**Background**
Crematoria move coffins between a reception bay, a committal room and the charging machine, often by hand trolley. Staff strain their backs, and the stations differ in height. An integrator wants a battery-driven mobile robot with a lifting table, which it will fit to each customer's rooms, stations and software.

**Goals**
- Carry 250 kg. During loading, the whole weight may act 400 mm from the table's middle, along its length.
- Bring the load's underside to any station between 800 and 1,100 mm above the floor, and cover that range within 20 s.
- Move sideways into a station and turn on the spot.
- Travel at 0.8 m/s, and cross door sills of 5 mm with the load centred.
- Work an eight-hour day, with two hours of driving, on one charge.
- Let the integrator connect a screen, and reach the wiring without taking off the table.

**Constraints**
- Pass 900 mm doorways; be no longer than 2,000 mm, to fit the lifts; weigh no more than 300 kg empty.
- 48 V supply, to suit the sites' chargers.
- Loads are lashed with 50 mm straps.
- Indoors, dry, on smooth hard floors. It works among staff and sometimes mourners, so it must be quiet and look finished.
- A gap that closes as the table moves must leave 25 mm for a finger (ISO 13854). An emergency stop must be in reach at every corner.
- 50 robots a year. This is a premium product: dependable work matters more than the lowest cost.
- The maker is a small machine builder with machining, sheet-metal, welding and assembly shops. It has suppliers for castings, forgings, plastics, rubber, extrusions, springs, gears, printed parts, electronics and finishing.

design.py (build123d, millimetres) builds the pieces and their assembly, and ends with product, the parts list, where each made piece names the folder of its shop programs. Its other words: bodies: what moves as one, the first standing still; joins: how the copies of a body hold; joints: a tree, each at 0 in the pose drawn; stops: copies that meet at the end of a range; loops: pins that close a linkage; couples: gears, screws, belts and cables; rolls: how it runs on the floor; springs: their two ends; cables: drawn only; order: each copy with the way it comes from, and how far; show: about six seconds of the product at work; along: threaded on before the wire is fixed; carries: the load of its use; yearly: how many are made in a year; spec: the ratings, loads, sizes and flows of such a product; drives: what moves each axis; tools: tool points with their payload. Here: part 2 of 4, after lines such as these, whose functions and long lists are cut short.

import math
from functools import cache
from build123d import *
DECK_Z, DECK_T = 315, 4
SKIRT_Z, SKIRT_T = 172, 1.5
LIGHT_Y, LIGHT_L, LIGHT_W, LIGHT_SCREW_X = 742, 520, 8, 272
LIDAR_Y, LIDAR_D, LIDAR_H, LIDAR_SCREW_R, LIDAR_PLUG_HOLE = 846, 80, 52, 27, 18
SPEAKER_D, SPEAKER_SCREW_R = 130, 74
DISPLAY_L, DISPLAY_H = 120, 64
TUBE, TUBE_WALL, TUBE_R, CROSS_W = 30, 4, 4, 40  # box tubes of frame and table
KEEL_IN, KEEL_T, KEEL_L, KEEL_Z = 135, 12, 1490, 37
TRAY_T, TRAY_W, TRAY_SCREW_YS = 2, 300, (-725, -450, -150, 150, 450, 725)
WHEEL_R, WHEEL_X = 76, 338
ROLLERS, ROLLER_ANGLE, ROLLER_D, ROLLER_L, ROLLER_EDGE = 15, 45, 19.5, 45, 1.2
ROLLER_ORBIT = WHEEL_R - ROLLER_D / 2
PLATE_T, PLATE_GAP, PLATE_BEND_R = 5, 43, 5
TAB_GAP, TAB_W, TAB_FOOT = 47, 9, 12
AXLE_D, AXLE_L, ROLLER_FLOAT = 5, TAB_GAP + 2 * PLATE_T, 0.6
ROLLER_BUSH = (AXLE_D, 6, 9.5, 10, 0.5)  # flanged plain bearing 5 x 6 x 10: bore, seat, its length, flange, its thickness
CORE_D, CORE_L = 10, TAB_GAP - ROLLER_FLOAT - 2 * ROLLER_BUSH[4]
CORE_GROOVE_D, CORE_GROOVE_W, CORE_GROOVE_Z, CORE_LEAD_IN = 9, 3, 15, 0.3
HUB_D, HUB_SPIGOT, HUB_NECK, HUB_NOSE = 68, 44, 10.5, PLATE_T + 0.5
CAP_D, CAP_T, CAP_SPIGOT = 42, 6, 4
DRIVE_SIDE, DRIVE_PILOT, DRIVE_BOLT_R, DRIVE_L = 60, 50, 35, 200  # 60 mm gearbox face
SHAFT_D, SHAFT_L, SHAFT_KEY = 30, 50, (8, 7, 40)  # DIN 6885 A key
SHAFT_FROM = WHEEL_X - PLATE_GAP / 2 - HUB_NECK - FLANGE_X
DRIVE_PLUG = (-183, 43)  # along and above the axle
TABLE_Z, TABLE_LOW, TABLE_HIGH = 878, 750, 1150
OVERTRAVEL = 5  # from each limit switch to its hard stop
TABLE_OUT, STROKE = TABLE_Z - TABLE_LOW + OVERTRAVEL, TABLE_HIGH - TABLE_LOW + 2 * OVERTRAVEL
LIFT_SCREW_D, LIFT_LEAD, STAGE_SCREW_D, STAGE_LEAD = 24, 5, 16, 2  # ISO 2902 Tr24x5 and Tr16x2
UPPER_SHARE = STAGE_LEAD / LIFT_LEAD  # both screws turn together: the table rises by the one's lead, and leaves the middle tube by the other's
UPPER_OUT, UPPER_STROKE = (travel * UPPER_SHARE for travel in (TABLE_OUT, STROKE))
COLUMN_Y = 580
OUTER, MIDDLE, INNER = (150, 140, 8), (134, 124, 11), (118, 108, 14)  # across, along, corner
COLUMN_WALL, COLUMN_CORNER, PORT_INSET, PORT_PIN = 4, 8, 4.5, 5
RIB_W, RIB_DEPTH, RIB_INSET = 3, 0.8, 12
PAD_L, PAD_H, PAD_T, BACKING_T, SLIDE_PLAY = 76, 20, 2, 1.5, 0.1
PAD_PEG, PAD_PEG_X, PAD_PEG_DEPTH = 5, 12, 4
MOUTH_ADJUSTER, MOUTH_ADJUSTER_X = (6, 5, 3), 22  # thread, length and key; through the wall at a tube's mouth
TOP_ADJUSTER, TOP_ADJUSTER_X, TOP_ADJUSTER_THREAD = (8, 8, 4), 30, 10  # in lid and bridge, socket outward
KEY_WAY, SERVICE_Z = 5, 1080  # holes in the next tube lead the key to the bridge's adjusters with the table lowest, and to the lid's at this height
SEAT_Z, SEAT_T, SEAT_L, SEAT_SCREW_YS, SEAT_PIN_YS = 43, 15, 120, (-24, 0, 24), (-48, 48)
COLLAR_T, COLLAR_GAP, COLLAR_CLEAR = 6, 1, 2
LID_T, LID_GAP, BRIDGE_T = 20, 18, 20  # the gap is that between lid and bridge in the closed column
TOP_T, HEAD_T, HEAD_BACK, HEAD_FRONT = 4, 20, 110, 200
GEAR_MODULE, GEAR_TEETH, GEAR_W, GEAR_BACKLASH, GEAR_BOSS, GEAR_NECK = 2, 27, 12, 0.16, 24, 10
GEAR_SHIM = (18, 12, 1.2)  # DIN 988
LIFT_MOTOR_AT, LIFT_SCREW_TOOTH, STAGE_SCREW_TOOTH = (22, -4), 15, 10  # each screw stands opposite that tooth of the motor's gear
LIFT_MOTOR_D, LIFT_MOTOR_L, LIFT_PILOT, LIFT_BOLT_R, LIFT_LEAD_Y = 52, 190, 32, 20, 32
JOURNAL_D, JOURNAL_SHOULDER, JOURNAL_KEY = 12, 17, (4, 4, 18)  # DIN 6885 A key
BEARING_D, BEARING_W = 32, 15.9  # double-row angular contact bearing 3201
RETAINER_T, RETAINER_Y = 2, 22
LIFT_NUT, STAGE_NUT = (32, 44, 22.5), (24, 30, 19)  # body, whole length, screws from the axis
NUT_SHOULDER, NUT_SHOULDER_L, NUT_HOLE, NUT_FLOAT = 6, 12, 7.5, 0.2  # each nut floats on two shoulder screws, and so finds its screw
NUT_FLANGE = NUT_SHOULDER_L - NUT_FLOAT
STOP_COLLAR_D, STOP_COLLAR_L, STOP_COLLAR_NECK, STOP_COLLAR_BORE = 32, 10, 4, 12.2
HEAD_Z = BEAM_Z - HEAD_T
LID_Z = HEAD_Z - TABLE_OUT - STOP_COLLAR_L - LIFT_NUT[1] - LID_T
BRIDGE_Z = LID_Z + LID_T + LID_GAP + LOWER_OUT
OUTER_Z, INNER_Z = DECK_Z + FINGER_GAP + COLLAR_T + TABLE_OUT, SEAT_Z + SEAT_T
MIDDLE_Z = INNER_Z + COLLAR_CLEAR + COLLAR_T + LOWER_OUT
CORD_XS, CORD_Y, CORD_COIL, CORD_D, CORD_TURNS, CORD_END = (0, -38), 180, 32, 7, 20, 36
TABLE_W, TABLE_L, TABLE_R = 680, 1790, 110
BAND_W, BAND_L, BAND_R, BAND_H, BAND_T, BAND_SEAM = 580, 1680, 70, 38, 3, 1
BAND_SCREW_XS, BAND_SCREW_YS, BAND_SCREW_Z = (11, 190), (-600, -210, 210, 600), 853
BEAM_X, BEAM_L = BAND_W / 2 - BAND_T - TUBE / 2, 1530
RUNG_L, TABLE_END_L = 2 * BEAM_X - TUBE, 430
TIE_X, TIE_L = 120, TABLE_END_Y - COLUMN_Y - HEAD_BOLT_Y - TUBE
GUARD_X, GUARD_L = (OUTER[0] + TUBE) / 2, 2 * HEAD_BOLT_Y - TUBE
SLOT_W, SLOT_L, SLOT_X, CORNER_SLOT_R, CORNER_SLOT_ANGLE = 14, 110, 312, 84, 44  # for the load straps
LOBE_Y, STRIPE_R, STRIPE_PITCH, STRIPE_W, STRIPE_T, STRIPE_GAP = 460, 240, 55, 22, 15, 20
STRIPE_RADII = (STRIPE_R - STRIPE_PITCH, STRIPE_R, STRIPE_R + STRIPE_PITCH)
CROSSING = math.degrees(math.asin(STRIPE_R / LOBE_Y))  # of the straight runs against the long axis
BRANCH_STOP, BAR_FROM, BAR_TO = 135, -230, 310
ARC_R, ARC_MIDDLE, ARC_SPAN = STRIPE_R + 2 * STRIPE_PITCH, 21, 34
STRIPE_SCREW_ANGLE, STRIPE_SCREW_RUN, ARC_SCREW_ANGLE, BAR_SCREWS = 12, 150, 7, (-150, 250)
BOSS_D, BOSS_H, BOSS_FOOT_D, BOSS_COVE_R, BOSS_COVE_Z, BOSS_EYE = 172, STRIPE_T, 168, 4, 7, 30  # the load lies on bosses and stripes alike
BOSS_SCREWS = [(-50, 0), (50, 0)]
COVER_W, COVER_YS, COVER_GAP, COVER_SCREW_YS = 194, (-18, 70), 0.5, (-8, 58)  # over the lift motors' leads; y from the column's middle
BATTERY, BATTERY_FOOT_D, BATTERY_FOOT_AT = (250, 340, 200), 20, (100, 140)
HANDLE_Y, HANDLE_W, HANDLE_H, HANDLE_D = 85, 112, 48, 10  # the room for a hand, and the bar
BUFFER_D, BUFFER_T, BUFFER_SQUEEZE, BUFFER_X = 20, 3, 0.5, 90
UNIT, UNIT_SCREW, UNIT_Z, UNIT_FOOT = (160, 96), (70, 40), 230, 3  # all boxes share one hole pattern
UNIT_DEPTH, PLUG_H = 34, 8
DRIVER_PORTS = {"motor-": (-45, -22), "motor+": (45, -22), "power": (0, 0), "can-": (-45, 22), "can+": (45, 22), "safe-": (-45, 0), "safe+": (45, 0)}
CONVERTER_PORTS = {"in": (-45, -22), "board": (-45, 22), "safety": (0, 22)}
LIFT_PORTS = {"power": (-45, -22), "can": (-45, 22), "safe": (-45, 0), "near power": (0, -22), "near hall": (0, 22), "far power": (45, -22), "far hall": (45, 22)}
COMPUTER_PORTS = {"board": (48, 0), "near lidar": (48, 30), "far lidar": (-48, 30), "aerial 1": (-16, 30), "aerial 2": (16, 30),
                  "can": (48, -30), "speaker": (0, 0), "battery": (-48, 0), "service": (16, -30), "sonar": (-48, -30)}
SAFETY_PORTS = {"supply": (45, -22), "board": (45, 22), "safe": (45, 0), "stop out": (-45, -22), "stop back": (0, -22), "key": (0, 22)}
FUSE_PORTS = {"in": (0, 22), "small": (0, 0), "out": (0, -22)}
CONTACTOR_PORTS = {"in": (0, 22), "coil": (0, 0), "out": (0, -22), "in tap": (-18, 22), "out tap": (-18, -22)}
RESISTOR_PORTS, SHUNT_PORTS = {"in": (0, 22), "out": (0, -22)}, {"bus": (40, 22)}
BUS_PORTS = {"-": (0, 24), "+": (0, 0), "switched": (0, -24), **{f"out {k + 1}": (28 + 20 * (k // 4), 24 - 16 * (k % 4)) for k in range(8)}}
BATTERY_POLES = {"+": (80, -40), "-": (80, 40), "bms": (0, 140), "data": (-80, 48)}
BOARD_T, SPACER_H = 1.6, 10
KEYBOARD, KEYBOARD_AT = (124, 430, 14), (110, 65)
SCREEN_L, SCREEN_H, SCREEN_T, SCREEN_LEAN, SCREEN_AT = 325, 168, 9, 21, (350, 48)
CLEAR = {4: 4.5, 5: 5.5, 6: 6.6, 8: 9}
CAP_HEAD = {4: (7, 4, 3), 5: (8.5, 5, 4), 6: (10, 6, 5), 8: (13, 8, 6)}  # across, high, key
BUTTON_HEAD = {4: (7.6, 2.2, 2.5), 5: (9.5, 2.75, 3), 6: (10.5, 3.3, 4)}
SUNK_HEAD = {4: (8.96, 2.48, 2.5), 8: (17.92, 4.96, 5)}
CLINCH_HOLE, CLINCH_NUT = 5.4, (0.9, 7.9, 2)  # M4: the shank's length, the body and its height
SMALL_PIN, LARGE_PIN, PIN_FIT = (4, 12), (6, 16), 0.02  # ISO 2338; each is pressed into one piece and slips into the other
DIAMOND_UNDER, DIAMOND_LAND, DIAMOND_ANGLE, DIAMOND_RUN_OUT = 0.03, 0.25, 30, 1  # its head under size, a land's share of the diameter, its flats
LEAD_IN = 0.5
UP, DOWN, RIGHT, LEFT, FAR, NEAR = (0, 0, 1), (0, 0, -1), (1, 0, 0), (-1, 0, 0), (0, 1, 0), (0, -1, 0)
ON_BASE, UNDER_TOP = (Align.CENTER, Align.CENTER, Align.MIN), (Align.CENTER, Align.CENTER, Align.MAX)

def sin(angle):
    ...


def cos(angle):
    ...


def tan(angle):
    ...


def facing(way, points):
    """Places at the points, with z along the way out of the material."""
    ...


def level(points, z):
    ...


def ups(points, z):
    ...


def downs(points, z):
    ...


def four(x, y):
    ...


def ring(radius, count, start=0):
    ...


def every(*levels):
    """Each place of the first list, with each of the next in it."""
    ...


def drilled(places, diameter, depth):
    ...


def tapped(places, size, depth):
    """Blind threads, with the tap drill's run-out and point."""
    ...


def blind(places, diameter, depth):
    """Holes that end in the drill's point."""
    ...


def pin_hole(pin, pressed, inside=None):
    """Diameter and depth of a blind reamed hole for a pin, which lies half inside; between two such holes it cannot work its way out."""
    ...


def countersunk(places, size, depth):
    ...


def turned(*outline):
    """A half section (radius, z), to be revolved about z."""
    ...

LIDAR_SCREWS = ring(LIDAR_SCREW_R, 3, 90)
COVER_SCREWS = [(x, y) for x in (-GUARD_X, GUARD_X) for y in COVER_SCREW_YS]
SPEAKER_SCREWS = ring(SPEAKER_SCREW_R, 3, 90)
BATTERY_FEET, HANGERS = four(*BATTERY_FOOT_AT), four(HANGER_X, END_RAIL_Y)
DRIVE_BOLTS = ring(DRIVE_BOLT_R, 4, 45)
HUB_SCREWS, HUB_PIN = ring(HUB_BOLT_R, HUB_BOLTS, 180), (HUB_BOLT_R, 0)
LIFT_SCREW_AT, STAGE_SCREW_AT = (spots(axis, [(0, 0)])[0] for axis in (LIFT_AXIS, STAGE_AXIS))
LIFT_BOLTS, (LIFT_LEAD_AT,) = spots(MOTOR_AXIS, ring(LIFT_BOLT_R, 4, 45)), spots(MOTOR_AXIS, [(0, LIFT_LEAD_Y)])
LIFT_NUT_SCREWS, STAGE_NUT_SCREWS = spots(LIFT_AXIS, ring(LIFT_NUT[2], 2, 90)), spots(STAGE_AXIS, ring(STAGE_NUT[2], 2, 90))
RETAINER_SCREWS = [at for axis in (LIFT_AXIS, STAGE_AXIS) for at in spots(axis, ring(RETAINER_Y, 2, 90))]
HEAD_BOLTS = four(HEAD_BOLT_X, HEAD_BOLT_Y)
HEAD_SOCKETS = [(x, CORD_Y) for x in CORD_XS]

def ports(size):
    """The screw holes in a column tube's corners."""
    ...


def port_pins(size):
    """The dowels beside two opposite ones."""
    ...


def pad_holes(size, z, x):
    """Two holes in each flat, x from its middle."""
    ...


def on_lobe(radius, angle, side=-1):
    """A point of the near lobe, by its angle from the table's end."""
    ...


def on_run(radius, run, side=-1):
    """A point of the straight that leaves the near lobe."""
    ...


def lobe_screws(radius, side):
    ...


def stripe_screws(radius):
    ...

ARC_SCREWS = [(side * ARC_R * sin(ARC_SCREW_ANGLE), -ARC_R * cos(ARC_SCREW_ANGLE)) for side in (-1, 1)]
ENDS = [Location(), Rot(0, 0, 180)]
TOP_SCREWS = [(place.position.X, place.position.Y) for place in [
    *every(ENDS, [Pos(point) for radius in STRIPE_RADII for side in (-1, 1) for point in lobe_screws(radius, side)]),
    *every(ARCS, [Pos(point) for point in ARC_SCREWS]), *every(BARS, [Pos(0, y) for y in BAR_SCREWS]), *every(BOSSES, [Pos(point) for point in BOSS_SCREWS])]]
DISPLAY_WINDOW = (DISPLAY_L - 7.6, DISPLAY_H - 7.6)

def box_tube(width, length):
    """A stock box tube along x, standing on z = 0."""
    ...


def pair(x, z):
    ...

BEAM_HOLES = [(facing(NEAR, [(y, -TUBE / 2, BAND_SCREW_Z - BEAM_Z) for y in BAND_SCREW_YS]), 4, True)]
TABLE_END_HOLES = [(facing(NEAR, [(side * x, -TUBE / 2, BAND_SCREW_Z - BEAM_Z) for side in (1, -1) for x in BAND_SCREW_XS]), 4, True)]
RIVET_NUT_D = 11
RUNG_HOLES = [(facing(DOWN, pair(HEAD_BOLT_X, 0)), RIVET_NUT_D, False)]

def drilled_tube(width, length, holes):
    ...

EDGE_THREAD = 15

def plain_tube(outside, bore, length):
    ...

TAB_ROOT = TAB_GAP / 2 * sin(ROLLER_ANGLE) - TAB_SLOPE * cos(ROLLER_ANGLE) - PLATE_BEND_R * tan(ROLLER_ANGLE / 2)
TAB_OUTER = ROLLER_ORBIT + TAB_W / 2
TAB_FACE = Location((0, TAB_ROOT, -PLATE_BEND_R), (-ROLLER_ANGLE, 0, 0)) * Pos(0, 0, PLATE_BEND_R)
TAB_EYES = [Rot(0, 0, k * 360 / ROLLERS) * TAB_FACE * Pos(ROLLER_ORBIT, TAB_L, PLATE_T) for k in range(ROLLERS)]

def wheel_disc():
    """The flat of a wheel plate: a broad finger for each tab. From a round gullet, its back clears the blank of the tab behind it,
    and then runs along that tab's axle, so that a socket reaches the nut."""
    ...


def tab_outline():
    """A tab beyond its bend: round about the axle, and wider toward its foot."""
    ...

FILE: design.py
def wheel_tab():
    hinge, outline = Axis((0, TAB_ROOT, -PLATE_BEND_R), LEFT), tab_outline()
    with BuildPart() as tab:
        with BuildSketch(Plane.XZ.offset(-TAB_ROOT)), Locations((TAB_OUTER - TAB_FOOT / 2, PLATE_T / 2)):
            Rectangle(TAB_FOOT, PLATE_T)
        revolve(axis=hinge, revolution_arc=ROLLER_ANGLE)
        with BuildSketch(Plane(TAB_FACE)):
            add(outline)
        extrude(amount=PLATE_T)
    return tab.part


@cache
def make_right_wheel_plate():
    with BuildPart() as plate:
        extrude(wheel_disc(), amount=PLATE_T)
        tab = wheel_tab()
        with PolarLocations(0, ROLLERS):
            add(tab)
        drilled(TAB_EYES, AXLE_D, PLATE_T)
        drilled([HUB_PIN], SMALL_PIN[0] + PIN_FIT, PLATE_T)
    return plate.part


@cache
def make_left_wheel_plate():
    with BuildPart() as plate:
        add(make_right_wheel_plate())
        mirror(about=Plane.XZ, mode=Mode.REPLACE)
    return plate.part


ROLLER_R = ROLLER_D / 2
ROLLER_END_R = WHEEL_R - math.hypot(ROLLER_ORBIT, ROLLER_L / 2 * sin(ROLLER_ANGLE))


@cache
def make_roller_tread():
    """Polyurethane of 55 Shore D, bonded to its core; its outline lies on the wheel's rolling circle."""
    end, core = ROLLER_L / 2, make_roller_core()
    with BuildPart() as tread:
        with BuildSketch(Plane.XZ):
            with BuildLine():
                ThreePointArc((ROLLER_END_R, -end), (ROLLER_R, 0), (ROLLER_END_R, end))
                Polyline((ROLLER_END_R, end), (CORE_GROOVE_D / 2, end), (CORE_GROOVE_D / 2, -end), (ROLLER_END_R, -end))
            make_face()
        revolve(axis=Axis.Z)
        chamfer(tread.edges().filter_by(GeomType.CIRCLE).filter_by(lambda edge: abs(edge.radius - ROLLER_END_R) < 1e-4), ROLLER_EDGE)
        add(core, mode=Mode.SUBTRACT)
    return tread.part


@cache
def make_roller_core():
    """Holds a bush in each end. It is roughened and primed for the tread, which two grooves key as well."""
    groove = plain_tube(CORE_D, CORE_GROOVE_D, CORE_GROOVE_W)
    with BuildPart() as core:
        Cylinder(CORE_D / 2, CORE_L)
        with Locations([(0, 0, end * CORE_GROOVE_Z - CORE_GROOVE_W / 2) for end in (-1, 1)]):
            add(groove, mode=Mode.SUBTRACT)
        with Locations(ups([(0, 0)], CORE_L / 2) + downs([(0, 0)], -CORE_L / 2)):
            CounterSinkHole(ROLLER_BUSH[1] / 2, ROLLER_BUSH[1] / 2 + CORE_LEAD_IN, CORE_L, 90)
    return core.part


HUB_FROM, HUB_TO = -PLATE_GAP / 2 - HUB_NECK, PLATE_GAP / 2 + HUB_NOSE
HUB_TAPS = facing(UP, level(HUB_SCREWS, PLATE_GAP / 2)) + facing(DOWN, level(HUB_SCREWS, -PLATE_GAP / 2))
HUB_PINS = ups([HUB_PIN], PLATE_GAP / 2) + downs([HUB_PIN], -PLATE_GAP / 2)  # they clock the two plates to each other
HUB_THREAD, HUB_KEYWAY, HUB_PIN_DEPTH = 10, SHAFT_D / 2 + 3.3, SMALL_PIN[1] - PLATE_T


@cache
def make_hub():
    spigot, body, shoulder, bore = HUB_SPIGOT / 2, HUB_D / 2, PLATE_GAP / 2, SHAFT_D / 2
    with BuildPart() as hub:
        revolve(turned((bore + LEAD_IN, HUB_FROM), (spigot - LEAD_IN, HUB_FROM), (spigot, HUB_FROM + LEAD_IN), (spigot, -shoulder),
                       (body, -shoulder), (body, shoulder), (spigot, shoulder), (spigot, HUB_TO - LEAD_IN), (spigot - LEAD_IN, HUB_TO),
                       (bore, HUB_TO), (bore, HUB_FROM + LEAD_IN)), Axis.Z)
        Box(HUB_KEYWAY, SHAFT_KEY[0], 2 * PLATE_GAP, align=(Align.MIN, Align.CENTER, Align.CENTER), mode=Mode.SUBTRACT)
        tapped(HUB_TAPS, 4, HUB_THREAD)
        blind(HUB_PINS, *pin_hole(SMALL_PIN, True, HUB_PIN_DEPTH))
    return hub.part


CAP_PILOT, CAP_EDGE = SHAFT_D - 0.3, 2


@cache
def make_hub_cap():
    """Its screw draws the hub against the shaft's shoulder."""
    pilot, rim = CAP_PILOT / 2, CAP_D / 2
    with BuildPart() as cap:
        revolve(turned((0, -CAP_SPIGOT), (pilot - LEAD_IN, -CAP_SPIGOT), (pilot, LEAD_IN - CAP_SPIGOT), (pilot, 0), (rim, 0), (rim, CAP_T - CAP_EDGE),
                       (rim - CAP_EDGE, CAP_T), (0, CAP_T)), Axis.Z)
        countersunk([(0, 0, CAP_T)], 8, CAP_T + CAP_SPIGOT)
    return cap.part


# ================================================================ columns
def octagon(size, grow=0):
    """A column's outline, moved out by grow all round."""
    across, along, corner = size
    with BuildSketch() as outline:
        Rectangle(across + 2 * grow, along + 2 * grow)
        chamfer(outline.vertices(), corner + grow * (2 - math.sqrt(2)))
    return outline.sketch


def bore_of(size):
    """The inside of a column tube; its corners are thick enough for screws."""
    across, along, corner = size
    return across - 2 * COLUMN_WALL, along - 2 * COLUMN_WALL, corner + COLUMN_CORNER


def column_section(size):
    across, along, corner = size
    with BuildSketch() as section:
        add(octagon(size))
        add(octagon(bore_of(size)), mode=Mode.SUBTRACT)
        with Locations(four(across / 2 - corner - RIB_INSET, along / 2)):
            Rectangle(RIB_W, 2 * RIB_DEPTH, mode=Mode.SUBTRACT)
        with Locations(four(across / 2, along / 2 - corner - RIB_INSET)):
            Rectangle(2 * RIB_DEPTH, RIB_W, mode=Mode.SUBTRACT)
    return section.sketch


PORT_THREAD = 17
OUTER_L, MIDDLE_L, INNER_L = HEAD_Z - OUTER_Z, BRIDGE_Z - MIDDLE_Z, LID_Z - INNER_Z


def tube_pins(size, length):
    """Each tube is pinned to the plate on its top, and the inner one to its seat too."""
    return ups(port_pins(size), length) + (downs(port_pins(size), 0) if size == INNER else [])


def key_ways(size):
    """The holes in a tube through which the key reaches the adjusters of the plate inside it."""
    lid = LID_Z + LID_T - MIDDLE_Z - (SERVICE_Z - TABLE_Z) * (1 - UPPER_SHARE)
    bridge = BRIDGE_Z + BRIDGE_T - OUTER_Z + (TABLE_Z - TABLE_LOW) * UPPER_SHARE
    return pad_holes(size, (lid if size == MIDDLE else bridge) - PAD_H / 2, TOP_ADJUSTER_X)


def column_tube(size, length, foot_screw):
    """Both ends are milled square, since they set the plates and so the screws in line."""
    with BuildPart() as tube:
        extrude(column_section(size), amount=length)
        tapped(ups(ports(size), length), 5, PORT_THREAD)
        tapped(downs(ports(size), 0), foot_screw, PORT_THREAD)
        blind(tube_pins(size, length), *pin_hole(SMALL_PIN, False))
        if size != INNER:
            drilled(pad_holes(size, PAD_H / 2, PAD_PEG_X), PAD_PEG, COLUMN_WALL)
            drilled(pad_holes(size, PAD_H / 2, MOUTH_ADJUSTER_X), MOUTH_ADJUSTER[0], COLUMN_WALL)
            drilled(key_ways(size), KEY_WAY, COLUMN_WALL)
    return tube.part


@cache
def make_outer_tube():
    return column_tube(OUTER, OUTER_L, 4)


@cache
def make_middle_tube():
    return column_tube(MIDDLE, MIDDLE_L, 4)


@cache
def make_inner_tube():
    return column_tube(INNER, INNER_L, 5)


PAD_PEGS, PAD_KEY_WAYS = ([(-x, 0), (x, 0)] for x in (PAD_PEG_X, TOP_ADJUSTER_X))
PAD_PEG_TIGHT, PAD_PEG_CORE, PAD_PEG_L = 0.08, 2.5, BACKING_T + PAD_PEG_DEPTH


def pad_outline():
    with BuildSketch() as outline:
        RectangleRounded(PAD_L, PAD_H, 2)
        with Locations(PAD_KEY_WAYS):
            Circle(KEY_WAY / 2, mode=Mode.SUBTRACT)
    return outline.sketch


@cache
def make_glide_pad():
    """Kept in by the tube that slides on it. Its hollow pegs take only the friction, and yield in their holes to the adjusters."""
    with BuildPart() as pad:
        extrude(pad_outline(), amount=PAD_T)
        chamfer(pad.faces().sort_by(Axis.Z)[-1].outer_wire().edges(), LEAD_IN)
        with Locations(PAD_PEGS):
            Cylinder((PAD_PEG + PAD_PEG_TIGHT) / 2, PAD_PEG_L, align=UNDER_TOP)
        chamfer(pad.edges().group_by(Axis.Z)[0], LEAD_IN)
        with Locations(PAD_PEGS):
            Cone(PAD_PEG_CORE / 2 + 0.1, PAD_PEG_CORE / 2, PAD_PEG_L, align=UNDER_TOP, mode=Mode.SUBTRACT)
    return pad.part


@cache
def make_pad_backing():
    """Spreads the adjusters' push over the pad."""
    with BuildPart() as backing:
        extrude(pad_outline(), amount=BACKING_T)
        drilled(PAD_PEGS, PAD_PEG + 0.5, BACKING_T)
    return backing.part


def collar(size, on):
    """Closes the gap at a tube's mouth; it touches nothing, and carries no load."""
    with BuildPart() as piece:
        with BuildSketch():
            add(octagon(size))
            with BuildSketch(mode=Mode.PRIVATE) as hole:
                add(octagon((on[0], on[1], on[2] - 0.5), COLLAR_GAP))
                fillet(hole.vertices(), 3.5)
            add(hole.sketch, mode=Mode.SUBTRACT)
        extrude(amount=COLLAR_T)
        countersunk(downs(ports(size), 0), 4, COLLAR_T)
    return piece.part


@cache
def make_outer_collar():
    return collar(OUTER, MIDDLE)


@cache
def make_middle_collar():
    return collar(MIDDLE, INNER)


MOTOR_WAY, LEAD_WAY, LEAD_WAY_L = LIFT_MOTOR_D + 3, 22, 12
NUT_THREAD, BRIDGE_ACCESS = 12, 7
LID_HOLES = {"motor's way": (LIFT_MOTOR_AT, MOTOR_WAY), "lift screw's way": (LIFT_SCREW_AT, LIFT_SCREW_D + 3), "stage screw's way": (STAGE_SCREW_AT, STAGE_SCREW_D + 3)}
BRIDGE_HOLES = {"motor's way": (LIFT_MOTOR_AT, MOTOR_WAY), "lift nut's way": (LIFT_SCREW_AT, LIFT_NUT[0] + 4), "stage nut's room": (STAGE_SCREW_AT, STAGE_NUT[0] + 2)}


def lead_way():
    """Lets the motor's lead box pass when the column closes."""
    with BuildSketch() as way:
        with Locations(Pos(LIFT_LEAD_AT) * Pos(0, -LEAD_WAY_L / 2)):
            SlotCenterToCenter(LEAD_WAY_L, LEAD_WAY, rotation=90)
    return way.sketch


def tube_plate(size, thick, holes):
    """Tops a tube, and carries a pad and its two adjusters on each flat."""
    with BuildPart() as plate:
        extrude(octagon(size), amount=thick)
        extrude(lead_way(), amount=thick, mode=Mode.SUBTRACT)
        for at, diameter in holes.values():
            drilled([at], diameter, thick)
        drilled(ports(size), CLEAR[5], thick)
        blind(downs(port_pins(size), 0), *pin_hole(SMALL_PIN, True))
        blind(pad_holes(size, thick - PAD_H / 2, PAD_PEG_X), PAD_PEG, PAD_PEG_DEPTH)
        tapped(pad_holes(size, thick - PAD_H / 2, TOP_ADJUSTER_X), TOP_ADJUSTER[0], TOP_ADJUSTER_THREAD)
    return plate.part


@cache
def make_bridge():
    """Tops the middle tube and rests on the stage nut, which carries only that tube."""
    with BuildPart() as bridge:
        add(tube_plate(MIDDLE, BRIDGE_T, BRIDGE_HOLES))
        drilled(ports(INNER), BRIDGE_ACCESS, BRIDGE_T)  # for the key that turns the lid's screws
        tapped(downs(STAGE_NUT_SCREWS, 0), 5, NUT_THREAD)
    return bridge.part


@cache
def make_lid():
    """Tops the inner tube and carries the whole load on the lift nut."""
    with BuildPart() as lid:
        add(tube_plate(INNER, LID_T, LID_HOLES))
        tapped(ups(LIFT_NUT_SCREWS, LID_T), 5, NUT_THREAD)
    return lid.part


@cache
def make_stop_collar():
    """One at each end of the lift screw's thread: the upper carries the bearing and stops on the nut, the lower stops under the lid."""
    rim, neck, bore, step = STOP_COLLAR_D / 2, JOURNAL_SHOULDER / 2, STOP_COLLAR_BORE / 2, STOP_COLLAR_L - STOP_COLLAR_NECK
    with BuildPart() as piece:
        revolve(turned((bore, 0), (rim - LEAD_IN, 0), (rim, LEAD_IN), (rim, step - LEAD_IN), (rim - LEAD_IN, step), (neck, step),
                       (neck, STOP_COLLAR_L), (bore, STOP_COLLAR_L)), Axis.Z)
    return piece.part


SEAT_TAPS, SEAT_PINS = ([place for side in (1, -1) for place in facing((side, 0, 0), [(side * KEEL_IN, y, SEAT_T / 2) for y in ys])] for ys in (SEAT_SCREW_YS, SEAT_PIN_YS))


@cache
def make_column_seat():
    """It spaces the keel plates, which slide on a dowel and a diamond pin in each of its ends."""
    with BuildPart() as seat:
        Box(2 * KEEL_IN, SEAT_L, SEAT_T, align=ON_BASE)
        drilled(ports(INNER), CLEAR[5], SEAT_T)
        tapped(SEAT_TAPS, 6, EDGE_THREAD)
        blind(SEAT_PINS, *pin_hole(LARGE_PIN, True))
        blind(ups(port_pins(INNER), SEAT_T), *pin_hole(SMALL_PIN, True))
    return seat.part


HEAD_SHOULDER, HEAD_PILOT_DEPTH, HEAD_LEAD_HOLE, HEAD_BOLT_HOLE = 27, 4, 22, 10
HEAD_CHANNEL_W, HEAD_CHANNEL_DEPTH, HEAD_CHANNEL_TO = 14, 10, 140
HEAD_SEATS = {"lift screw's bearing": (LIFT_SCREW_AT, BEARING_D, BEARING_W), "stage screw's bearing": (STAGE_SCREW_AT, BEARING_D, BEARING_W),
              "motor": (LIFT_MOTOR_AT, LIFT_PILOT, HEAD_PILOT_DEPTH)}


def head_channel():
    """Takes the motor's two leads under the table's rung."""
    with BuildSketch() as channel:
        with Locations((LIFT_LEAD_AT[0], (LIFT_LEAD_AT[1] + HEAD_CHANNEL_TO) / 2)):
            SlotCenterToCenter(HEAD_CHANNEL_TO - LIFT_LEAD_AT[1], HEAD_CHANNEL_W, rotation=90)
    return channel.sketch


@cache
def make_column_head():
    """Carries both screws' bearings, the lift motor and the sockets of the cords; it is wired on the bench."""
    with BuildPart() as head:
        with Locations((0, -HEAD_BACK)):
            Box(OUTER[0], HEAD_BACK + HEAD_FRONT, HEAD_T, align=(Align.CENTER, Align.MIN, Align.MIN))
        for at, seat, depth in HEAD_SEATS.values():
            with Locations(downs([at], 0)):
                CounterBoreHole(HEAD_SHOULDER / 2, seat / 2, depth, HEAD_T)
                Cone(seat / 2, seat / 2 + LEAD_IN, LEAD_IN, align=UNDER_TOP, mode=Mode.SUBTRACT)
        extrude(Plane.XY.offset(HEAD_T) * head_channel(), amount=-HEAD_CHANNEL_DEPTH, mode=Mode.SUBTRACT)
        drilled(ports(OUTER) + LIFT_BOLTS, CLEAR[5], HEAD_T)
        drilled(HEAD_BOLTS, HEAD_BOLT_HOLE, HEAD_T)  # wide, so that the columns' spacing cannot bind them
        drilled(RETAINER_SCREWS, 4, HEAD_T)
        drilled(HEAD_SOCKETS, 16, HEAD_T)  # M16 x 1.5
        drilled([LIFT_LEAD_AT], HEAD_LEAD_HOLE, HEAD_T)
        blind(downs(port_pins(OUTER), 0), *pin_hole(SMALL_PIN, True))
    return head.part


@cache
def make_bearing_retainer():
    with BuildPart() as retainer:
        with BuildSketch():
            SlotOverall(2 * RETAINER_Y + 16, BEARING_D + 6, rotation=90)
            Circle(HEAD_SHOULDER / 2, mode=Mode.SUBTRACT)
        extrude(amount=RETAINER_T)
        drilled([(0, -RETAINER_Y), (0, RETAINER_Y)], CLEAR[4], RETAINER_T)
    return retainer.part


GEAR_KEYWAY = JOURNAL_D / 2 + 1.8
GEAR_TIP_D = GEAR_MODULE * (GEAR_TEETH + 2)


def tooth_gap():
    """One involute gap, 20 degrees, beside the tooth that points along x."""
    pitch = GEAR_MODULE * GEAR_TEETH / 2
    base, root = pitch * cos(20), pitch - 1.25 * GEAR_MODULE
    involute = lambda radius: math.degrees(math.tan(math.acos(base / radius)) - math.acos(base / radius))
    half = lambda radius: 90 / GEAR_TEETH - math.degrees(GEAR_BACKLASH / 2 / pitch) + involute(pitch) - involute(radius)
    radii = [base + (GEAR_TIP_D / 2 + 0.3 - base) * k / 5 for k in range(6)]
    point = lambda radius, angle: (radius * cos(angle), radius * sin(angle))
    with BuildSketch() as gap:
        with BuildLine():
            first = Spline([point(radius, half(radius)) for radius in radii])
            second = Spline([point(radius, 360 / GEAR_TEETH - half(radius)) for radius in radii])
            Polyline(first @ 0, point(root, half(base)), point(root, 360 / GEAR_TEETH - half(base)), second @ 0)
            Line(first @ 1, second @ 1)
        make_face()
    return gap.sketch


@cache
def make_lift_gear():
    """The same on the motor and on both screws; its neck stands on a shim."""
    gap = tooth_gap()
    with BuildPart() as gear:
        with BuildSketch(Plane.XY.offset(GEAR_NECK)):
            Circle(GEAR_TIP_D / 2)
            with PolarLocations(0, GEAR_TEETH):
                add(gap, mode=Mode.SUBTRACT)
        extrude(amount=GEAR_W)
        Cylinder(GEAR_BOSS / 2, GEAR_NECK, align=ON_BASE)
        Hole(JOURNAL_D / 2)
        Box(GEAR_KEYWAY, JOURNAL_KEY[0], 4 * GEAR_W, align=(Align.MIN, Align.CENTER, Align.CENTER), mode=Mode.SUBTRACT)
    return gear.part


# ================================================================ table
@cache
def make_table_top():
    with BuildPart() as top:
        with BuildSketch():
            RectangleRounded(TABLE_W, TABLE_L, TABLE_R)
            with GridLocations(2 * SLOT_X, 1, 2, 1):
                SlotOverall(SLOT_L, SLOT_W, rotation=90, mode=Mode.SUBTRACT)
            for centre, angle in zip(four(TABLE_W / 2 - TABLE_R, TABLE_L / 2 - TABLE_R), (225, 315, 45, 135)):
                with BuildLine(mode=Mode.PRIVATE):
                    arc = CenterArc(centre, CORNER_SLOT_R, angle - CORNER_SLOT_ANGLE / 2, CORNER_SLOT_ANGLE)
                SlotArc(arc, SLOT_W, mode=Mode.SUBTRACT)
        extrude(amount=TOP_T)
        drilled(TOP_SCREWS, CLEAR[5], TOP_T)
        for place in every(ENDS, Pos(0, -COLUMN_Y)):
            extrude(cover_outline(COVER_GAP).moved(place), amount=TOP_T, both=True, mode=Mode.SUBTRACT)
    return top.part


def cover_outline(gap=0):
    """Seen from the column's middle; one edge runs round the boss, which can stay on."""
    start, stop = COVER_YS
    with BuildSketch() as outline:
        with Locations((0, (start + stop) / 2)):
            Rectangle(COVER_W + 2 * gap, stop - start + 2 * gap)
        with Locations((0, COLUMN_Y - LOBE_Y)):
            Circle(BOSS_D / 2 + 1 - gap, mode=Mode.SUBTRACT)
    return outline.sketch


@cache
def make_head_cover():
    """Lies on the gear guards, flush with the table top, and opens the lift motor's leads."""
    with BuildPart() as cover:
        extrude(cover_outline(), amount=TOP_T, dir=UP)
        countersunk(level(COVER_SCREWS, TOP_T), 4, TOP_T)
    return cover.part


@cache
def make_table_beam():
    return drilled_tube(TUBE, BEAM_L, BEAM_HOLES)


@cache
def make_table_rung():
    return drilled_tube(TUBE, RUNG_L, RUNG_HOLES)


@cache
def make_table_end():
    return drilled_tube(TUBE, TABLE_END_L, TABLE_END_HOLES)


@cache
def make_table_tie():
    """Carries the table's end from the last rung."""
    return box_tube(TUBE, TIE_L)


@cache
def make_gear_guard():
    """With the rungs it walls in the lift gears between column head and table top."""
    return drilled_tube(TUBE, GUARD_L, [(ups([(y, 0) for y in COVER_SCREW_YS], TUBE), 4, True)])


BAND_Z = TABLE_Z - TOP_T - BAND_H
BAND_HOLES = [*facing(RIGHT, [(BAND_W / 2, y, BAND_SCREW_Z - BAND_Z) for y in BAND_SCREW_YS]),
              *facing(NEAR, [(x, -BAND_L / 2, BAND_SCREW_Z - BAND_Z) for x in BAND_SCREW_XS]),
              *facing(FAR, [(x, BAND_L / 2, BAND_SCREW_Z - BAND_Z) for x in BAND_SCREW_XS])]


@cache
def make_band():
    """Half the black edge under the table top; the halves meet in the middle of each end."""
    with BuildPart() as band:
        with BuildSketch():
            RectangleRounded(BAND_W, BAND_L, BAND_R)
            RectangleRounded(BAND_W - 2 * BAND_T, BAND_L - 2 * BAND_T, BAND_R - BAND_T, mode=Mode.SUBTRACT)
            with Locations((BAND_SEAM / 2, 0)):
                Rectangle(BAND_W, 2 * BAND_L, align=(Align.MIN, Align.CENTER), mode=Mode.INTERSECT)
        extrude(amount=BAND_H)
        drilled(BAND_HOLES, CLEAR[4], 2 * BAND_T)
    return band.part


STRIPE_THREAD = 9.5


def lobe_arc(radius, side):
    """From the gap at the table's end round the near lobe to the straight."""
    return on_lobe(radius, math.degrees(math.asin(STRIPE_GAP / radius)), side), on_lobe(radius, 60, side), on_run(radius, 0, side)


def stripe(radius):
    """An S from the left of the near lobe across the middle to the right of the far one."""
    with BuildPart() as piece:
        with BuildSketch():
            with BuildLine():
                ends = []
                for edge in (radius - STRIPE_W / 2, radius + STRIPE_W / 2):
                    near = ThreePointArc(*lobe_arc(edge, -1))
                    far = ThreePointArc(*[-point for point in lobe_arc(2 * STRIPE_R - edge, -1)])
                    Line(near @ 1, far @ 1)
                    ends.append((near @ 0, far @ 0))
                for first, second in zip(*ends):
                    Line(first, second)
            make_face()
        extrude(amount=STRIPE_T, dir=UP)
        tapped(facing(DOWN, level(stripe_screws(radius), 0)), 5, STRIPE_THREAD)
    return piece.part


def branch(radius):
    """The other side of a lobe, which ends short of the crossing."""
    run = (radius * cos(2 * CROSSING) + STRIPE_R - BRANCH_STOP) / sin(2 * CROSSING)
    with BuildPart() as piece:
        with BuildSketch():
            with BuildLine():
                ends = []
                for edge in (radius - STRIPE_W / 2, radius + STRIPE_W / 2):
                    arc = ThreePointArc(*lobe_arc(edge, 1))
                    straight = Line(arc @ 1, on_run(edge, run, 1))
                    ends.append((arc @ 0, straight @ 1))
                for first, second in zip(*ends):
                    Line(first, second)
            make_face()
        extrude(amount=STRIPE_T, dir=UP)
        tapped(facing(DOWN, level(lobe_screws(radius, 1), 0)), 5, STRIPE_THREAD)
    return piece.part


@cache
def make_middle_stripe():
    return stripe(STRIPE_RADII[1])


@cache
def make_side_stripe():
    return stripe(STRIPE_RADII[0])


@cache
def make_inner_branch():
    return branch(STRIPE_RADII[0])


@cache
def make_middle_branch():
    return branch(STRIPE_RADII[1])


@cache
def make_outer_branch():
    return branch(STRIPE_RADII[2])


@cache
def make_end_arc():
    with BuildPart() as arc:
        with BuildSketch(Plane.YZ.rotated((0, 0, -ARC_SPAN / 2))), Locations((-ARC_R, STRIPE_T / 2)):
            Rectangle(STRIPE_W, STRIPE_T)
        revolve(axis=Axis.Z, revolution_arc=ARC_SPAN)
        tapped(facing(DOWN, level(ARC_SCREWS, 0)), 5, STRIPE_THREAD)
    return arc.part


@cache
def make_side_bar():
    with BuildPart() as bar:
        with Locations((0, BAR_FROM)):
            Box(STRIPE_W, BAR_TO - BAR_FROM, STRIPE_T, align=(Align.CENTER, Align.MIN, Align.MIN))
        tapped(facing(DOWN, [(0, y, 0) for y in BAR_SCREWS]), 5, STRIPE_THREAD)
    return bar.part


BOSS_EDGE, BOSS_EYE_DEPTH = 1.5, 1.5

@cache
def make_boss():
    rim, foot, under, over = BOSS_D / 2, BOSS_FOOT_D / 2, BOSS_COVE_Z - BOSS_COVE_R, BOSS_COVE_Z + BOSS_COVE_R
    with BuildPart() as boss:
        with BuildSketch(Plane.XZ):
            with BuildLine():
                Polyline((foot, over), (rim, over), (rim, BOSS_H - BOSS_EDGE), (rim - BOSS_EDGE, BOSS_H), (0, BOSS_H), (0, 0), (foot, 0), (foot, under))
                ThreePointArc((foot, under), (foot - BOSS_COVE_R, BOSS_COVE_Z), (foot, over))
            make_face()
        revolve(axis=Axis.Z)
        drilled([(0, 0, BOSS_H)], BOSS_EYE, BOSS_EYE_DEPTH)
        tapped(downs(BOSS_SCREWS, 0), 5, STRIPE_THREAD)
    return boss.part


# ================================================================ control board
@cache
def make_control_board():
    with BuildPart() as board:
        Box(*UNIT, BOARD_T, align=ON_BASE)
        drilled(four(*UNIT_SCREW), 4.3, BOARD_T)
    return board.part


# ================================================================ standard parts
def hex_socket(key, top, depth):
    with BuildSketch(Plane.XY.offset(top)) as socket:
        RegularPolygon(key / 2, 6, major_radius=False)
    extrude(socket.sketch, amount=-depth, mode=Mode.SUBTRACT)


@cache
def make_cap_screw(size, length):
    across, high, key = CAP_HEAD[size]
    with BuildPart() as screw:
        Cylinder(across / 2, high, align=ON_BASE)
        Cylinder(size / 2, length, align=UNDER_TOP)
        hex_socket(key, high, 0.55 * high)
    return screw.part


@cache
def make_button_screw(size, length):
    across, high, key = BUTTON_HEAD[size]
    with BuildPart() as screw:
        revolve(turned((0, -length), (size / 2, -length), (size / 2, 0), (across / 2, 0), (across / 2, 0.15 * high),
                       (0.42 * across, 0.6 * high), (0.65 * key, high), (0, high)), Axis.Z)
        hex_socket(key, high, 0.6 * high)
    return screw.part


@cache
def make_sunk_screw(size, length):
    across, high, key = SUNK_HEAD[size]
    with BuildPart() as screw:
        revolve(turned((0, -length), (size / 2, -length), (size / 2, -high), (across / 2, 0), (0, 0)), Axis.Z)
        hex_socket(key, 0, 0.7 * high)
    return screw.part


@cache
def make_set_screw(size, length, key):
    """ISO 4026, flat point."""
    with BuildPart() as screw:
        Cylinder(size / 2, length, align=UNDER_TOP)
        chamfer(screw.edges().sort_by(Axis.Z)[0], 0.6)
        hex_socket(key, 0, 0.4 * length)
    return screw.part


@cache
def make_shoulder_screw(shoulder, length, size, thread, across, high, key):
    """As ISO 7379; the shoulder is hardened and ground under size."""
    with BuildPart() as screw:
        revolve(turned((0, -length - thread), (size / 2, -length - thread), (size / 2, -length), (shoulder / 2 - 0.02, -length),
                       (shoulder / 2 - 0.02, 0), (across / 2, 0), (across / 2, high), (0, high)), Axis.Z)
        hex_socket(key, high, 0.6 * high)
    return screw.part


@cache
def make_nut(size, flats, high, collar=0):
    with BuildPart() as nut:
        with BuildSketch():
            RegularPolygon(flats / 2, 6, major_radius=False)
        extrude(amount=high)
        if collar:
            Cylinder(0.45 * flats, high + collar, align=ON_BASE)
        Hole(size / 2)
    return nut.part


@cache
def make_washer(outside, bore, thick):
    return plain_tube(outside, bore, thick)


@cache
def make_key(wide, high, length):
    """DIN 6885 A, along z, standing on x = 0."""
    with BuildPart() as key:
        with BuildSketch(Plane.YZ):
            SlotOverall(length, wide, rotation=90)
        extrude(amount=high)
    return key.part


def keyseat(key, shaft, z):
    """The seat of a key, 0.6 of its height deep."""
    with Locations((key_floor(key, shaft), 0, z)):
        add(make_key(*key), mode=Mode.SUBTRACT)


def key_floor(key, shaft):
    return shaft / 2 - 0.6 * key[1]


@cache
def make_bush(bore, seat, length, flange, lip):
    """Its flange stands on z = 0; it is 0.06 over its seat."""
    with BuildPart() as bush:
        Cylinder(seat / 2 + 0.03, length, align=UNDER_TOP)
        Cylinder(flange / 2, lip, align=ON_BASE)
        Hole(bore / 2 + 0.02)
    return bush.part


@cache
def make_dowel(diameter, length):
    with BuildPart() as dowel:
        Cylinder(diameter / 2, length, align=ON_BASE)
        chamfer(dowel.edges().filter_by(GeomType.CIRCLE), diameter / 10)
    return dowel.part


@cache
def make_diamond_pin(diameter, length):
    """Its round lower half is pressed in. Four flats leave its head two lands, so that it locates along y and gives way along x."""
    shank, head, edge, neck = diameter / 2, (diameter - DIAMOND_UNDER) / 2, diameter / 10, length / 2 - DIAMOND_RUN_OUT
    land = DIAMOND_LAND * diameter / 2
    apex = math.sqrt(head ** 2 - land ** 2) + land / tan(DIAMOND_ANGLE)
    with BuildPart() as pin:
        revolve(turned((0, 0), (shank - edge, 0), (shank, edge), (shank, neck), (head, neck), (head, length - edge), (head - edge, length), (0, length)), Axis.Z)
        with BuildSketch(Plane.XY.offset(neck)):
            Circle(diameter)
            Polygon((apex * tan(DIAMOND_ANGLE), 0), (0, apex), (-apex * tan(DIAMOND_ANGLE), 0), (0, -apex), align=None, mode=Mode.SUBTRACT)
        extrude(amount=length, mode=Mode.SUBTRACT)
    return pin.part


@cache
def make_clinch_nut():
    sunk, body, high = CLINCH_NUT
    with BuildPart() as nut:
        revolve(turned((2, -sunk), (CLINCH_HOLE / 2, -sunk), (CLINCH_HOLE / 2, 0), (body / 2, 0), (body / 2, high), (2, high)), Axis.Z)
    return nut.part


@cache
def make_buffer():
    with BuildPart() as buffer:
        Cone(0.42 * BUFFER_D, BUFFER_D / 2, BUFFER_T, align=UNDER_TOP)
    return buffer.part


RIVET_NUT_L = 15


@cache
def make_rivet_nut():
    return plain_tube(RIVET_NUT_D, 8, RIVET_NUT_L)


SPACER_STUD = 8


@cache
def make_spacer(size, flats, high, deep):
    with BuildPart() as spacer:
        with BuildSketch():
            RegularPolygon(flats / 2, 6, major_radius=False)
        extrude(amount=high)
        Cylinder(size / 2, SPACER_STUD, align=UNDER_TOP)
        drilled([(0, 0, high)], size, deep)
    return spacer.part


CORD_SOCKET_BEHIND, CORD_SOCKET_HEX, CORD_SOCKET_NOSE, CORD_GRIP = 8, 3, 13, 20


@cache
def make_cord_socket():
    """IEC 61076-2 M12, keyed; it screws into an M16 x 1.5 hole."""
    with BuildPart() as socket:
        revolve(turned((0, -CORD_SOCKET_BEHIND), (8, -CORD_SOCKET_BEHIND), (8, 0), (6, 0), (6, CORD_SOCKET_NOSE), (0, CORD_SOCKET_NOSE)), Axis.Z)
        with BuildSketch():
            RegularPolygon(9.5, 6, major_radius=False)
        extrude(amount=CORD_SOCKET_HEX)
    return socket.part


@cache
def make_cord_plug():
    """Its origin is that of its socket; its back nut clamps the cord."""
    grip, floor = CORD_D / 2 - 0.15, CORD_END - CORD_GRIP
    with BuildPart() as plug:
        revolve(turned((6, CORD_SOCKET_HEX), (9, CORD_SOCKET_HEX), (9, floor), (8, floor), (8, CORD_END - 10), (6, CORD_END), (grip, CORD_END),
                       (grip, floor), (0, floor), (0, CORD_SOCKET_NOSE + 1), (6, CORD_SOCKET_NOSE + 1)), Axis.Z)
    return plug.part


# ================================================================ bought drives
def square_body(side, corner, start, stop):
    with BuildSketch(Plane.XY.offset(start)) as section:
        Rectangle(side, side)
        chamfer(section.vertices(), corner)
    extrude(section.sketch, amount=stop - start)


DRIVE_FLANGE_T, DRIVE_PILOT_H, DRIVE_JOURNAL = 10, 4, (38, 34)


@cache
def make_wheel_drive():
    """Planetary wheel gearbox, whose output bearing carries the wheel; servo motor, brake and encoder stand behind it."""
    with BuildPart() as drive:
        square_body(DRIVE_SIDE, 2, -DRIVE_FLANGE_T, 0)
        Cylinder(DRIVE_PILOT / 2 - 0.01, DRIVE_PILOT_H, align=ON_BASE)
        Cylinder(DRIVE_SIDE / 2 - 1, DRIVE_L, align=UNDER_TOP)
        square_body(DRIVE_SIDE, 3, -85, -70)
        square_body(DRIVE_SIDE, 7, -165, -85)
        with Locations((0, DRIVE_PLUG[1], DRIVE_PLUG[0])):
            Box(20, 20, 20, align=(Align.CENTER, Align.MAX, Align.CENTER))
        drilled(DRIVE_BOLTS, 5, DRIVE_FLANGE_T)
        drilled([(0, 0, DRIVE_PILOT_H)], DRIVE_JOURNAL[0] + 0.06, DRIVE_JOURNAL[1])
    return drive.part


SHAFT_TO, SHAFT_THREAD = SHAFT_FROM + SHAFT_L, 19  # DIN 332 DS M8


@cache
def make_wheel_shaft():
    with BuildPart() as shaft:
        revolve(turned((0, DRIVE_PILOT_H - DRIVE_JOURNAL[1]), (DRIVE_JOURNAL[0] / 2, DRIVE_PILOT_H - DRIVE_JOURNAL[1]), (DRIVE_JOURNAL[0] / 2, SHAFT_FROM),
                       (SHAFT_D / 2, SHAFT_FROM), (SHAFT_D / 2, SHAFT_TO - LEAD_IN), (SHAFT_D / 2 - LEAD_IN, SHAFT_TO), (0, SHAFT_TO)), Axis.Z)
        keyseat(SHAFT_KEY, SHAFT_D, SHAFT_FROM + SHAFT_L / 2)
        drilled([(0, 0, SHAFT_TO)], 8, SHAFT_THREAD)
    return shaft.part


LIFT_MOTOR_THREAD = 12
GEAR_Z = BEARING_W + GEAR_SHIM[2]  # above the head's underside
GEAR_TOP = GEAR_Z + GEAR_NECK + GEAR_W
JOURNAL_TO, JOURNAL_THREAD, JOURNAL_KEY_Z = GEAR_TOP - 0.5, 12, (GEAR_Z + GEAR_TOP) / 2
LIFT_PLUG_Z = -40


@cache
def make_lift_motor():
    with BuildPart() as motor:
        Cylinder(LIFT_MOTOR_D / 2, LIFT_MOTOR_L, align=UNDER_TOP)
        Cylinder(LIFT_PILOT / 2 - 0.01, HEAD_PILOT_DEPTH - 1, align=ON_BASE)
        with Locations((0, LIFT_LEAD_Y + 5, LIFT_PLUG_Z)):
            Box(18, 18, 24, align=(Align.CENTER, Align.MAX, Align.MAX))
        drilled(ring(LIFT_BOLT_R, 4, 45), 5, LIFT_MOTOR_THREAD)
        drilled([(0, 0, 0)], JOURNAL_SHOULDER + 0.06, 30)
    return motor.part


def journal_end():
    keyseat(JOURNAL_KEY, JOURNAL_D, JOURNAL_KEY_Z)
    drilled([(0, 0, JOURNAL_TO)], 5, JOURNAL_THREAD)


@cache
def make_lift_shaft():
    with BuildPart() as shaft:
        revolve(turned((0, -30), (JOURNAL_SHOULDER / 2, -30), (JOURNAL_SHOULDER / 2, BEARING_W), (JOURNAL_D / 2, BEARING_W), (JOURNAL_D / 2, JOURNAL_TO), (0, JOURNAL_TO)), Axis.Z)
        journal_end()
    return shaft.part


# Both lead screws are rolled stock of C45, cut to length and with their ends machined; their threads are drawn plain
LIFT_SCREW_L = LIFT_NUT[1] + LID_T + STROKE  # between its two stop collars
STAGE_SCREW_L = HEAD_Z - BRIDGE_Z - UPPER_OUT + UPPER_STROKE + NUT_SHOULDER_L + OVERTRAVEL  # under the head
LIFT_FOOT, FOOT_STUD_L, FOOT_NUT = -STOP_COLLAR_L - LIFT_SCREW_L, 26, (JOURNAL_D, 18, 10.8, 3.6)


def lead_screw(diameter, shoulder, *foot):
    """Its origin is the underside of the head, where it hangs; foot is the half section of its lower end, from the axis out."""
    with BuildPart() as screw:
        revolve(turned(*foot, (diameter / 2, shoulder), (JOURNAL_D / 2, shoulder), (JOURNAL_D / 2, JOURNAL_TO), (0, JOURNAL_TO)), Axis.Z)
        journal_end()
    return screw.part


@cache
def make_lift_screw():
    stud, tip = JOURNAL_D / 2, LIFT_FOOT - FOOT_STUD_L
    return lead_screw(LIFT_SCREW_D, -STOP_COLLAR_L, (0, tip), (stud, tip), (stud, LIFT_FOOT), (LIFT_SCREW_D / 2, LIFT_FOOT))


@cache
def make_stage_screw():
    crest, tip = STAGE_SCREW_D / 2, -STAGE_SCREW_L
    return lead_screw(STAGE_SCREW_D, -GEAR_SHIM[2], (0, tip), (crest - STAGE_LEAD, tip), (crest, tip + STAGE_LEAD))


def flanged_nut(sizes, screw):
    """Bronze, with an oval flange."""
    body, length, screws = sizes
    with BuildPart() as nut:
        with BuildSketch():
            SlotOverall(2 * (screws + NUT_SHOULDER), body + 2, rotation=90)
        extrude(amount=NUT_FLANGE)
        Cylinder(body / 2, length, align=ON_BASE)
        Hole(screw / 2 + 0.05)
        drilled(ring(screws, 2, 90), NUT_HOLE, NUT_FLANGE)
    return nut.part


@cache
def make_lift_nut():
    return flanged_nut(LIFT_NUT, LIFT_SCREW_D)


@cache
def make_stage_nut():
    return flanged_nut(STAGE_NUT, STAGE_SCREW_D)


@cache
def make_bearing_ring(bore, outside, wide, outer):
    race = (outside + 2 * bore) / 3
    return plain_tube(outside, race + 0.06, wide) if outer else plain_tube(race, bore, wide)


CORD_L = HEAD_Z - DECK_Z - 2 * CORD_END


@cache
def make_coiled_cord():
    """A retractile cord; each end runs in to the axis, where its plug holds it."""
    radius, pitch = (CORD_COIL - CORD_D) / 2, CORD_L / CORD_TURNS
    with BuildPart() as cord:
        with BuildLine() as path:
            turns = [Helix(pitch, pitch, radius, center=(0, 0, k * pitch)) for k in range(1, CORD_TURNS - 1)]
            Spline((0, 0, 0), (-0.6 * radius, -0.3 * radius, 0.55 * pitch), turns[0] @ 0, tangents=(UP, turns[0] % 0))
            Spline(turns[-1] @ 1, (-0.6 * radius, 0.3 * radius, CORD_L - 0.55 * pitch), (0, 0, CORD_L), tangents=(turns[-1] % 1, UP))
        with BuildSketch():
            Circle(CORD_D / 2)
        sweep(path=path.wire())
        with Locations(Rot(180, 0, 0), Pos(0, 0, CORD_L)):
            Cylinder(CORD_D / 2, CORD_GRIP, align=ON_BASE)
    return cord.part


# ================================================================ bought electrics
def plugs(places, z):
    """Keyed sockets on a unit's face."""
    with Locations(level(places.values(), z)):
        Box(14, 12, PLUG_H, align=ON_BASE)


def unit_box(places):
    """A driver, converter, controller, safety relay or computer: a ribbed case on a foot plate."""
    with BuildPart() as unit:
        Box(*UNIT, UNIT_FOOT, align=ON_BASE)
        Box(2 * UNIT_SCREW[0] - 16, UNIT[1], UNIT_DEPTH, align=ON_BASE)
        with Locations((0, 0, UNIT_DEPTH)), GridLocations(12, UNIT[1], 9, 2):
            Box(6, 10, UNIT_DEPTH - 2 * UNIT_FOOT, align=UNDER_TOP, mode=Mode.SUBTRACT)
        plugs(places, UNIT_DEPTH)
        drilled(four(*UNIT_SCREW), CLEAR[4], UNIT_FOOT)
    return unit.part


@cache
def make_wheel_driver():
    return unit_box(DRIVER_PORTS)


@cache
def make_converter():
    return unit_box(CONVERTER_PORTS)


@cache
def make_lift_controller():
    return unit_box(LIFT_PORTS)


@cache
def make_computer():
    return unit_box(COMPUTER_PORTS)


@cache
def make_safety_relay():
    return unit_box(SAFETY_PORTS)


def switchgear(left, right, places):
    """A block with a foot above and below."""
    with BuildPart() as block:
        Box(24, UNIT[1], UNIT_FOOT, align=ON_BASE)
        with Locations(((left + right) / 2, 0)):
            Box(right - left, 2 * UNIT_SCREW[1] - 16, UNIT_DEPTH, align=ON_BASE)
        plugs(places, UNIT_DEPTH)
        drilled([(0, -UNIT_SCREW[1]), (0, UNIT_SCREW[1])], CLEAR[4], UNIT_FOOT)
    return block.part


@cache
def make_fuse_holder():
    return switchgear(-14, 14, FUSE_PORTS)


@cache
def make_contactor():
    return switchgear(-28, 28, CONTACTOR_PORTS)


@cache
def make_precharge_resistor():
    return switchgear(-14, 14, RESISTOR_PORTS)


@cache
def make_shunt_regulator():
    return switchgear(-14, 60, SHUNT_PORTS)


@cache
def make_bus_block():
    return switchgear(-14, 60, BUS_PORTS)


@cache
def make_battery():
    """Its feet stand in the tray's holes; with the strap off, it lifts out through the hatch by its two handles."""
    side, top = (HANDLE_W + HANDLE_D) / 2, BATTERY[2] + HANDLE_H + HANDLE_D / 2
    with BuildPart() as battery:
        Box(*BATTERY, align=ON_BASE)
        fillet(battery.edges().filter_by(Axis.Z), 8)
        plugs(BATTERY_POLES, BATTERY[2])
        with Locations(BATTERY_FEET):
            Cone(BATTERY_FOOT_D / 2 - 1, BATTERY_FOOT_D / 2, TRAY_T, align=UNDER_TOP)
        for y in (-HANDLE_Y, HANDLE_Y):
            with BuildLine() as bar:
                FilletPolyline((-side, y, BATTERY[2]), (-side, y, top), (side, y, top), (side, y, BATTERY[2]), radius=HANDLE_D)
            with BuildSketch(Plane.XY.offset(BATTERY[2])), Locations((-side, y)):
                Circle(HANDLE_D / 2)
            sweep(path=bar.wire())
    return battery.part


LIDAR_THREAD, LIDAR_FOOT, LIDAR_PLUG = 8, 22, 14


@cache
def make_lidar_base():
    rim = LIDAR_D / 2
    with BuildPart() as base:
        revolve(turned((0, -LIDAR_PLUG), (7, -LIDAR_PLUG), (7, 0), (rim + 2, 0), (rim + 2, 5), (rim, 6), (rim, 9), (rim + 1, 10),
                       (rim + 1, LIDAR_FOOT - 2), (rim - 1, LIDAR_FOOT), (0, LIDAR_FOOT)), Axis.Z)
        drilled(LIDAR_SCREWS, 4, LIDAR_THREAD)
    return base.part


@cache
def make_lidar_head():
    with BuildPart() as head:
        Cone(LIDAR_D / 2 - 1, LIDAR_D / 2 - 2.5, LIDAR_H - LIDAR_FOOT, align=ON_BASE)
        fillet(head.edges().sort_by(Axis.Z)[-1], 4)
    return head.part


STOP_BEHIND, STOP_STEM = 34, 18


def panel_part(thread, behind, *front):
    """A part that goes through a panel from outside; front is its half section above the panel."""
    with BuildPart() as part:
        revolve(turned((0, -behind), (thread / 2, -behind), (thread / 2, 0), *front), Axis.Z)
    return part.part


@cache
def make_stop_switch():
    return panel_part(22, STOP_BEHIND, (12.5, 0), (12.5, 4), (10.5, 6), (10.5, STOP_STEM), (0, STOP_STEM))


@cache
def make_stop_knob():
    with BuildPart() as knob:
        Cylinder(19, 19, align=ON_BASE)
        fillet(knob.edges().sort_by(Axis.Z)[-1], 6)
        chamfer(knob.edges().sort_by(Axis.Z)[0], 3)
        with Locations((0, 0, 3)), PolarLocations(20.5, 12):
            Cylinder(2.5, 16, align=ON_BASE, mode=Mode.SUBTRACT)
    return knob.part


SONAR_BEHIND, SOCKET_BEHIND, KEY_SWITCH_BEHIND, KEY_SWITCH_STEM, AERIAL_BEHIND = 20, 16, 36, 32, 12


@cache
def make_sonar():
    return panel_part(12, SONAR_BEHIND, (8, 0), (8, 1), (7, 2), (5, 2), (5, 1.2), (0, 1.2))


@cache
def make_socket():
    return panel_part(12, SOCKET_BEHIND, (8.5, 0), (8.5, 2), (6, 2), (6, 4), (4.5, 4), (4.5, 0.5), (0, 0.5))


@cache
def make_key_switch():
    return panel_part(22, KEY_SWITCH_BEHIND, (16, 0), (16, 3), (13, 5), (13, KEY_SWITCH_STEM), (0, KEY_SWITCH_STEM))


@cache
def make_key_knob():
    with BuildPart() as knob:
        Cylinder(14, 14, align=ON_BASE)
        fillet(knob.edges().sort_by(Axis.Z)[-1], 4)
    return knob.part


@cache
def make_aerial():
    return panel_part(6, AERIAL_BEHIND, (5, 0), (5, 10), (6.5, 12), (6.5, 36), (5, 40), (4.5, 84), (3, 87), (0, 87))


DISPLAY_BEHIND = 20


@cache
def make_display():
    """Snaps into the skirt by a barb at each end."""
    length, height = (size - 0.4 for size in DISPLAY_WINDOW)
    with BuildPart() as display:
        with BuildSketch():
            RectangleRounded(DISPLAY_L, DISPLAY_H, 2)
        extrude(amount=2.5)
        Box(length, height, DISPLAY_BEHIND, align=UNDER_TOP)
        with Locations((0, 0, 2.5)):
            Box(DISPLAY_L - 10, DISPLAY_H - 10, 1, align=UNDER_TOP, mode=Mode.SUBTRACT)
        with BuildSketch(Plane.XZ):
            Polygon((-length / 2, -8), (length / 2, -8), (length / 2 + 0.8, -SKIRT_T), (-length / 2 - 0.8, -SKIRT_T), align=None)
        extrude(amount=8, both=True)
    return display.part


@cache
def make_display_glass():
    with BuildPart() as glass:
        Box(DISPLAY_L - 10, DISPLAY_H - 10, 0.8, align=ON_BASE)
    return glass.part


LIGHT_BODY, LIGHT_PLUG_X = 8, 235


@cache
def make_light_bar():
    with BuildPart() as bar:
        Box(2 * LIGHT_SCREW_X + 16, 2 * LIGHT_W, LIGHT_BODY, align=UNDER_TOP)
        with BuildSketch():
            SlotOverall(LIGHT_L, LIGHT_W)
        extrude(amount=DECK_T + 1)
        drilled(pair(LIGHT_SCREW_X, 0), CLEAR[4], LIGHT_BODY)
    return bar.part


SPEAKER_FLANGE, SPEAKER_DEPTH = 6, 30


@cache
def make_speaker():
    rim = SPEAKER_SCREW_R + 6
    with BuildPart() as speaker:
        revolve(turned((0, -SPEAKER_DEPTH), (25, -SPEAKER_DEPTH), (25, -18), (55, -SPEAKER_FLANGE), (rim, -SPEAKER_FLANGE), (rim, 0),
                       (SPEAKER_D / 2, 0), (SPEAKER_D / 2, DECK_T), (0, DECK_T)), Axis.Z)
        drilled(SPEAKER_SCREWS, 4, SPEAKER_FLANGE)
    return speaker.part


KEY_PITCH = 18.5


@cache
def make_keyboard():
    wide, length, high = KEYBOARD
    with BuildPart() as keyboard:
        with BuildSketch():
            RectangleRounded(wide, length, 10)
        extrude(amount=high - 3)
        chamfer(keyboard.edges().group_by(Axis.Z)[-1], 2)
        for y, columns in ((-68, 14), (96, 3), (166, 4)):
            with Locations((0, y, high - 3)), GridLocations(KEY_PITCH, KEY_PITCH, 6, columns):
                Box(KEY_PITCH - 3, KEY_PITCH - 3, 3, align=ON_BASE)
    return keyboard.part


SCREEN_PLUGS = [(-SCREEN_T / 2 - up * sin(SCREEN_LEAN), -SCREEN_L / 2, up * cos(SCREEN_LEAN)) for up in (50, 75)]  # signal and supply
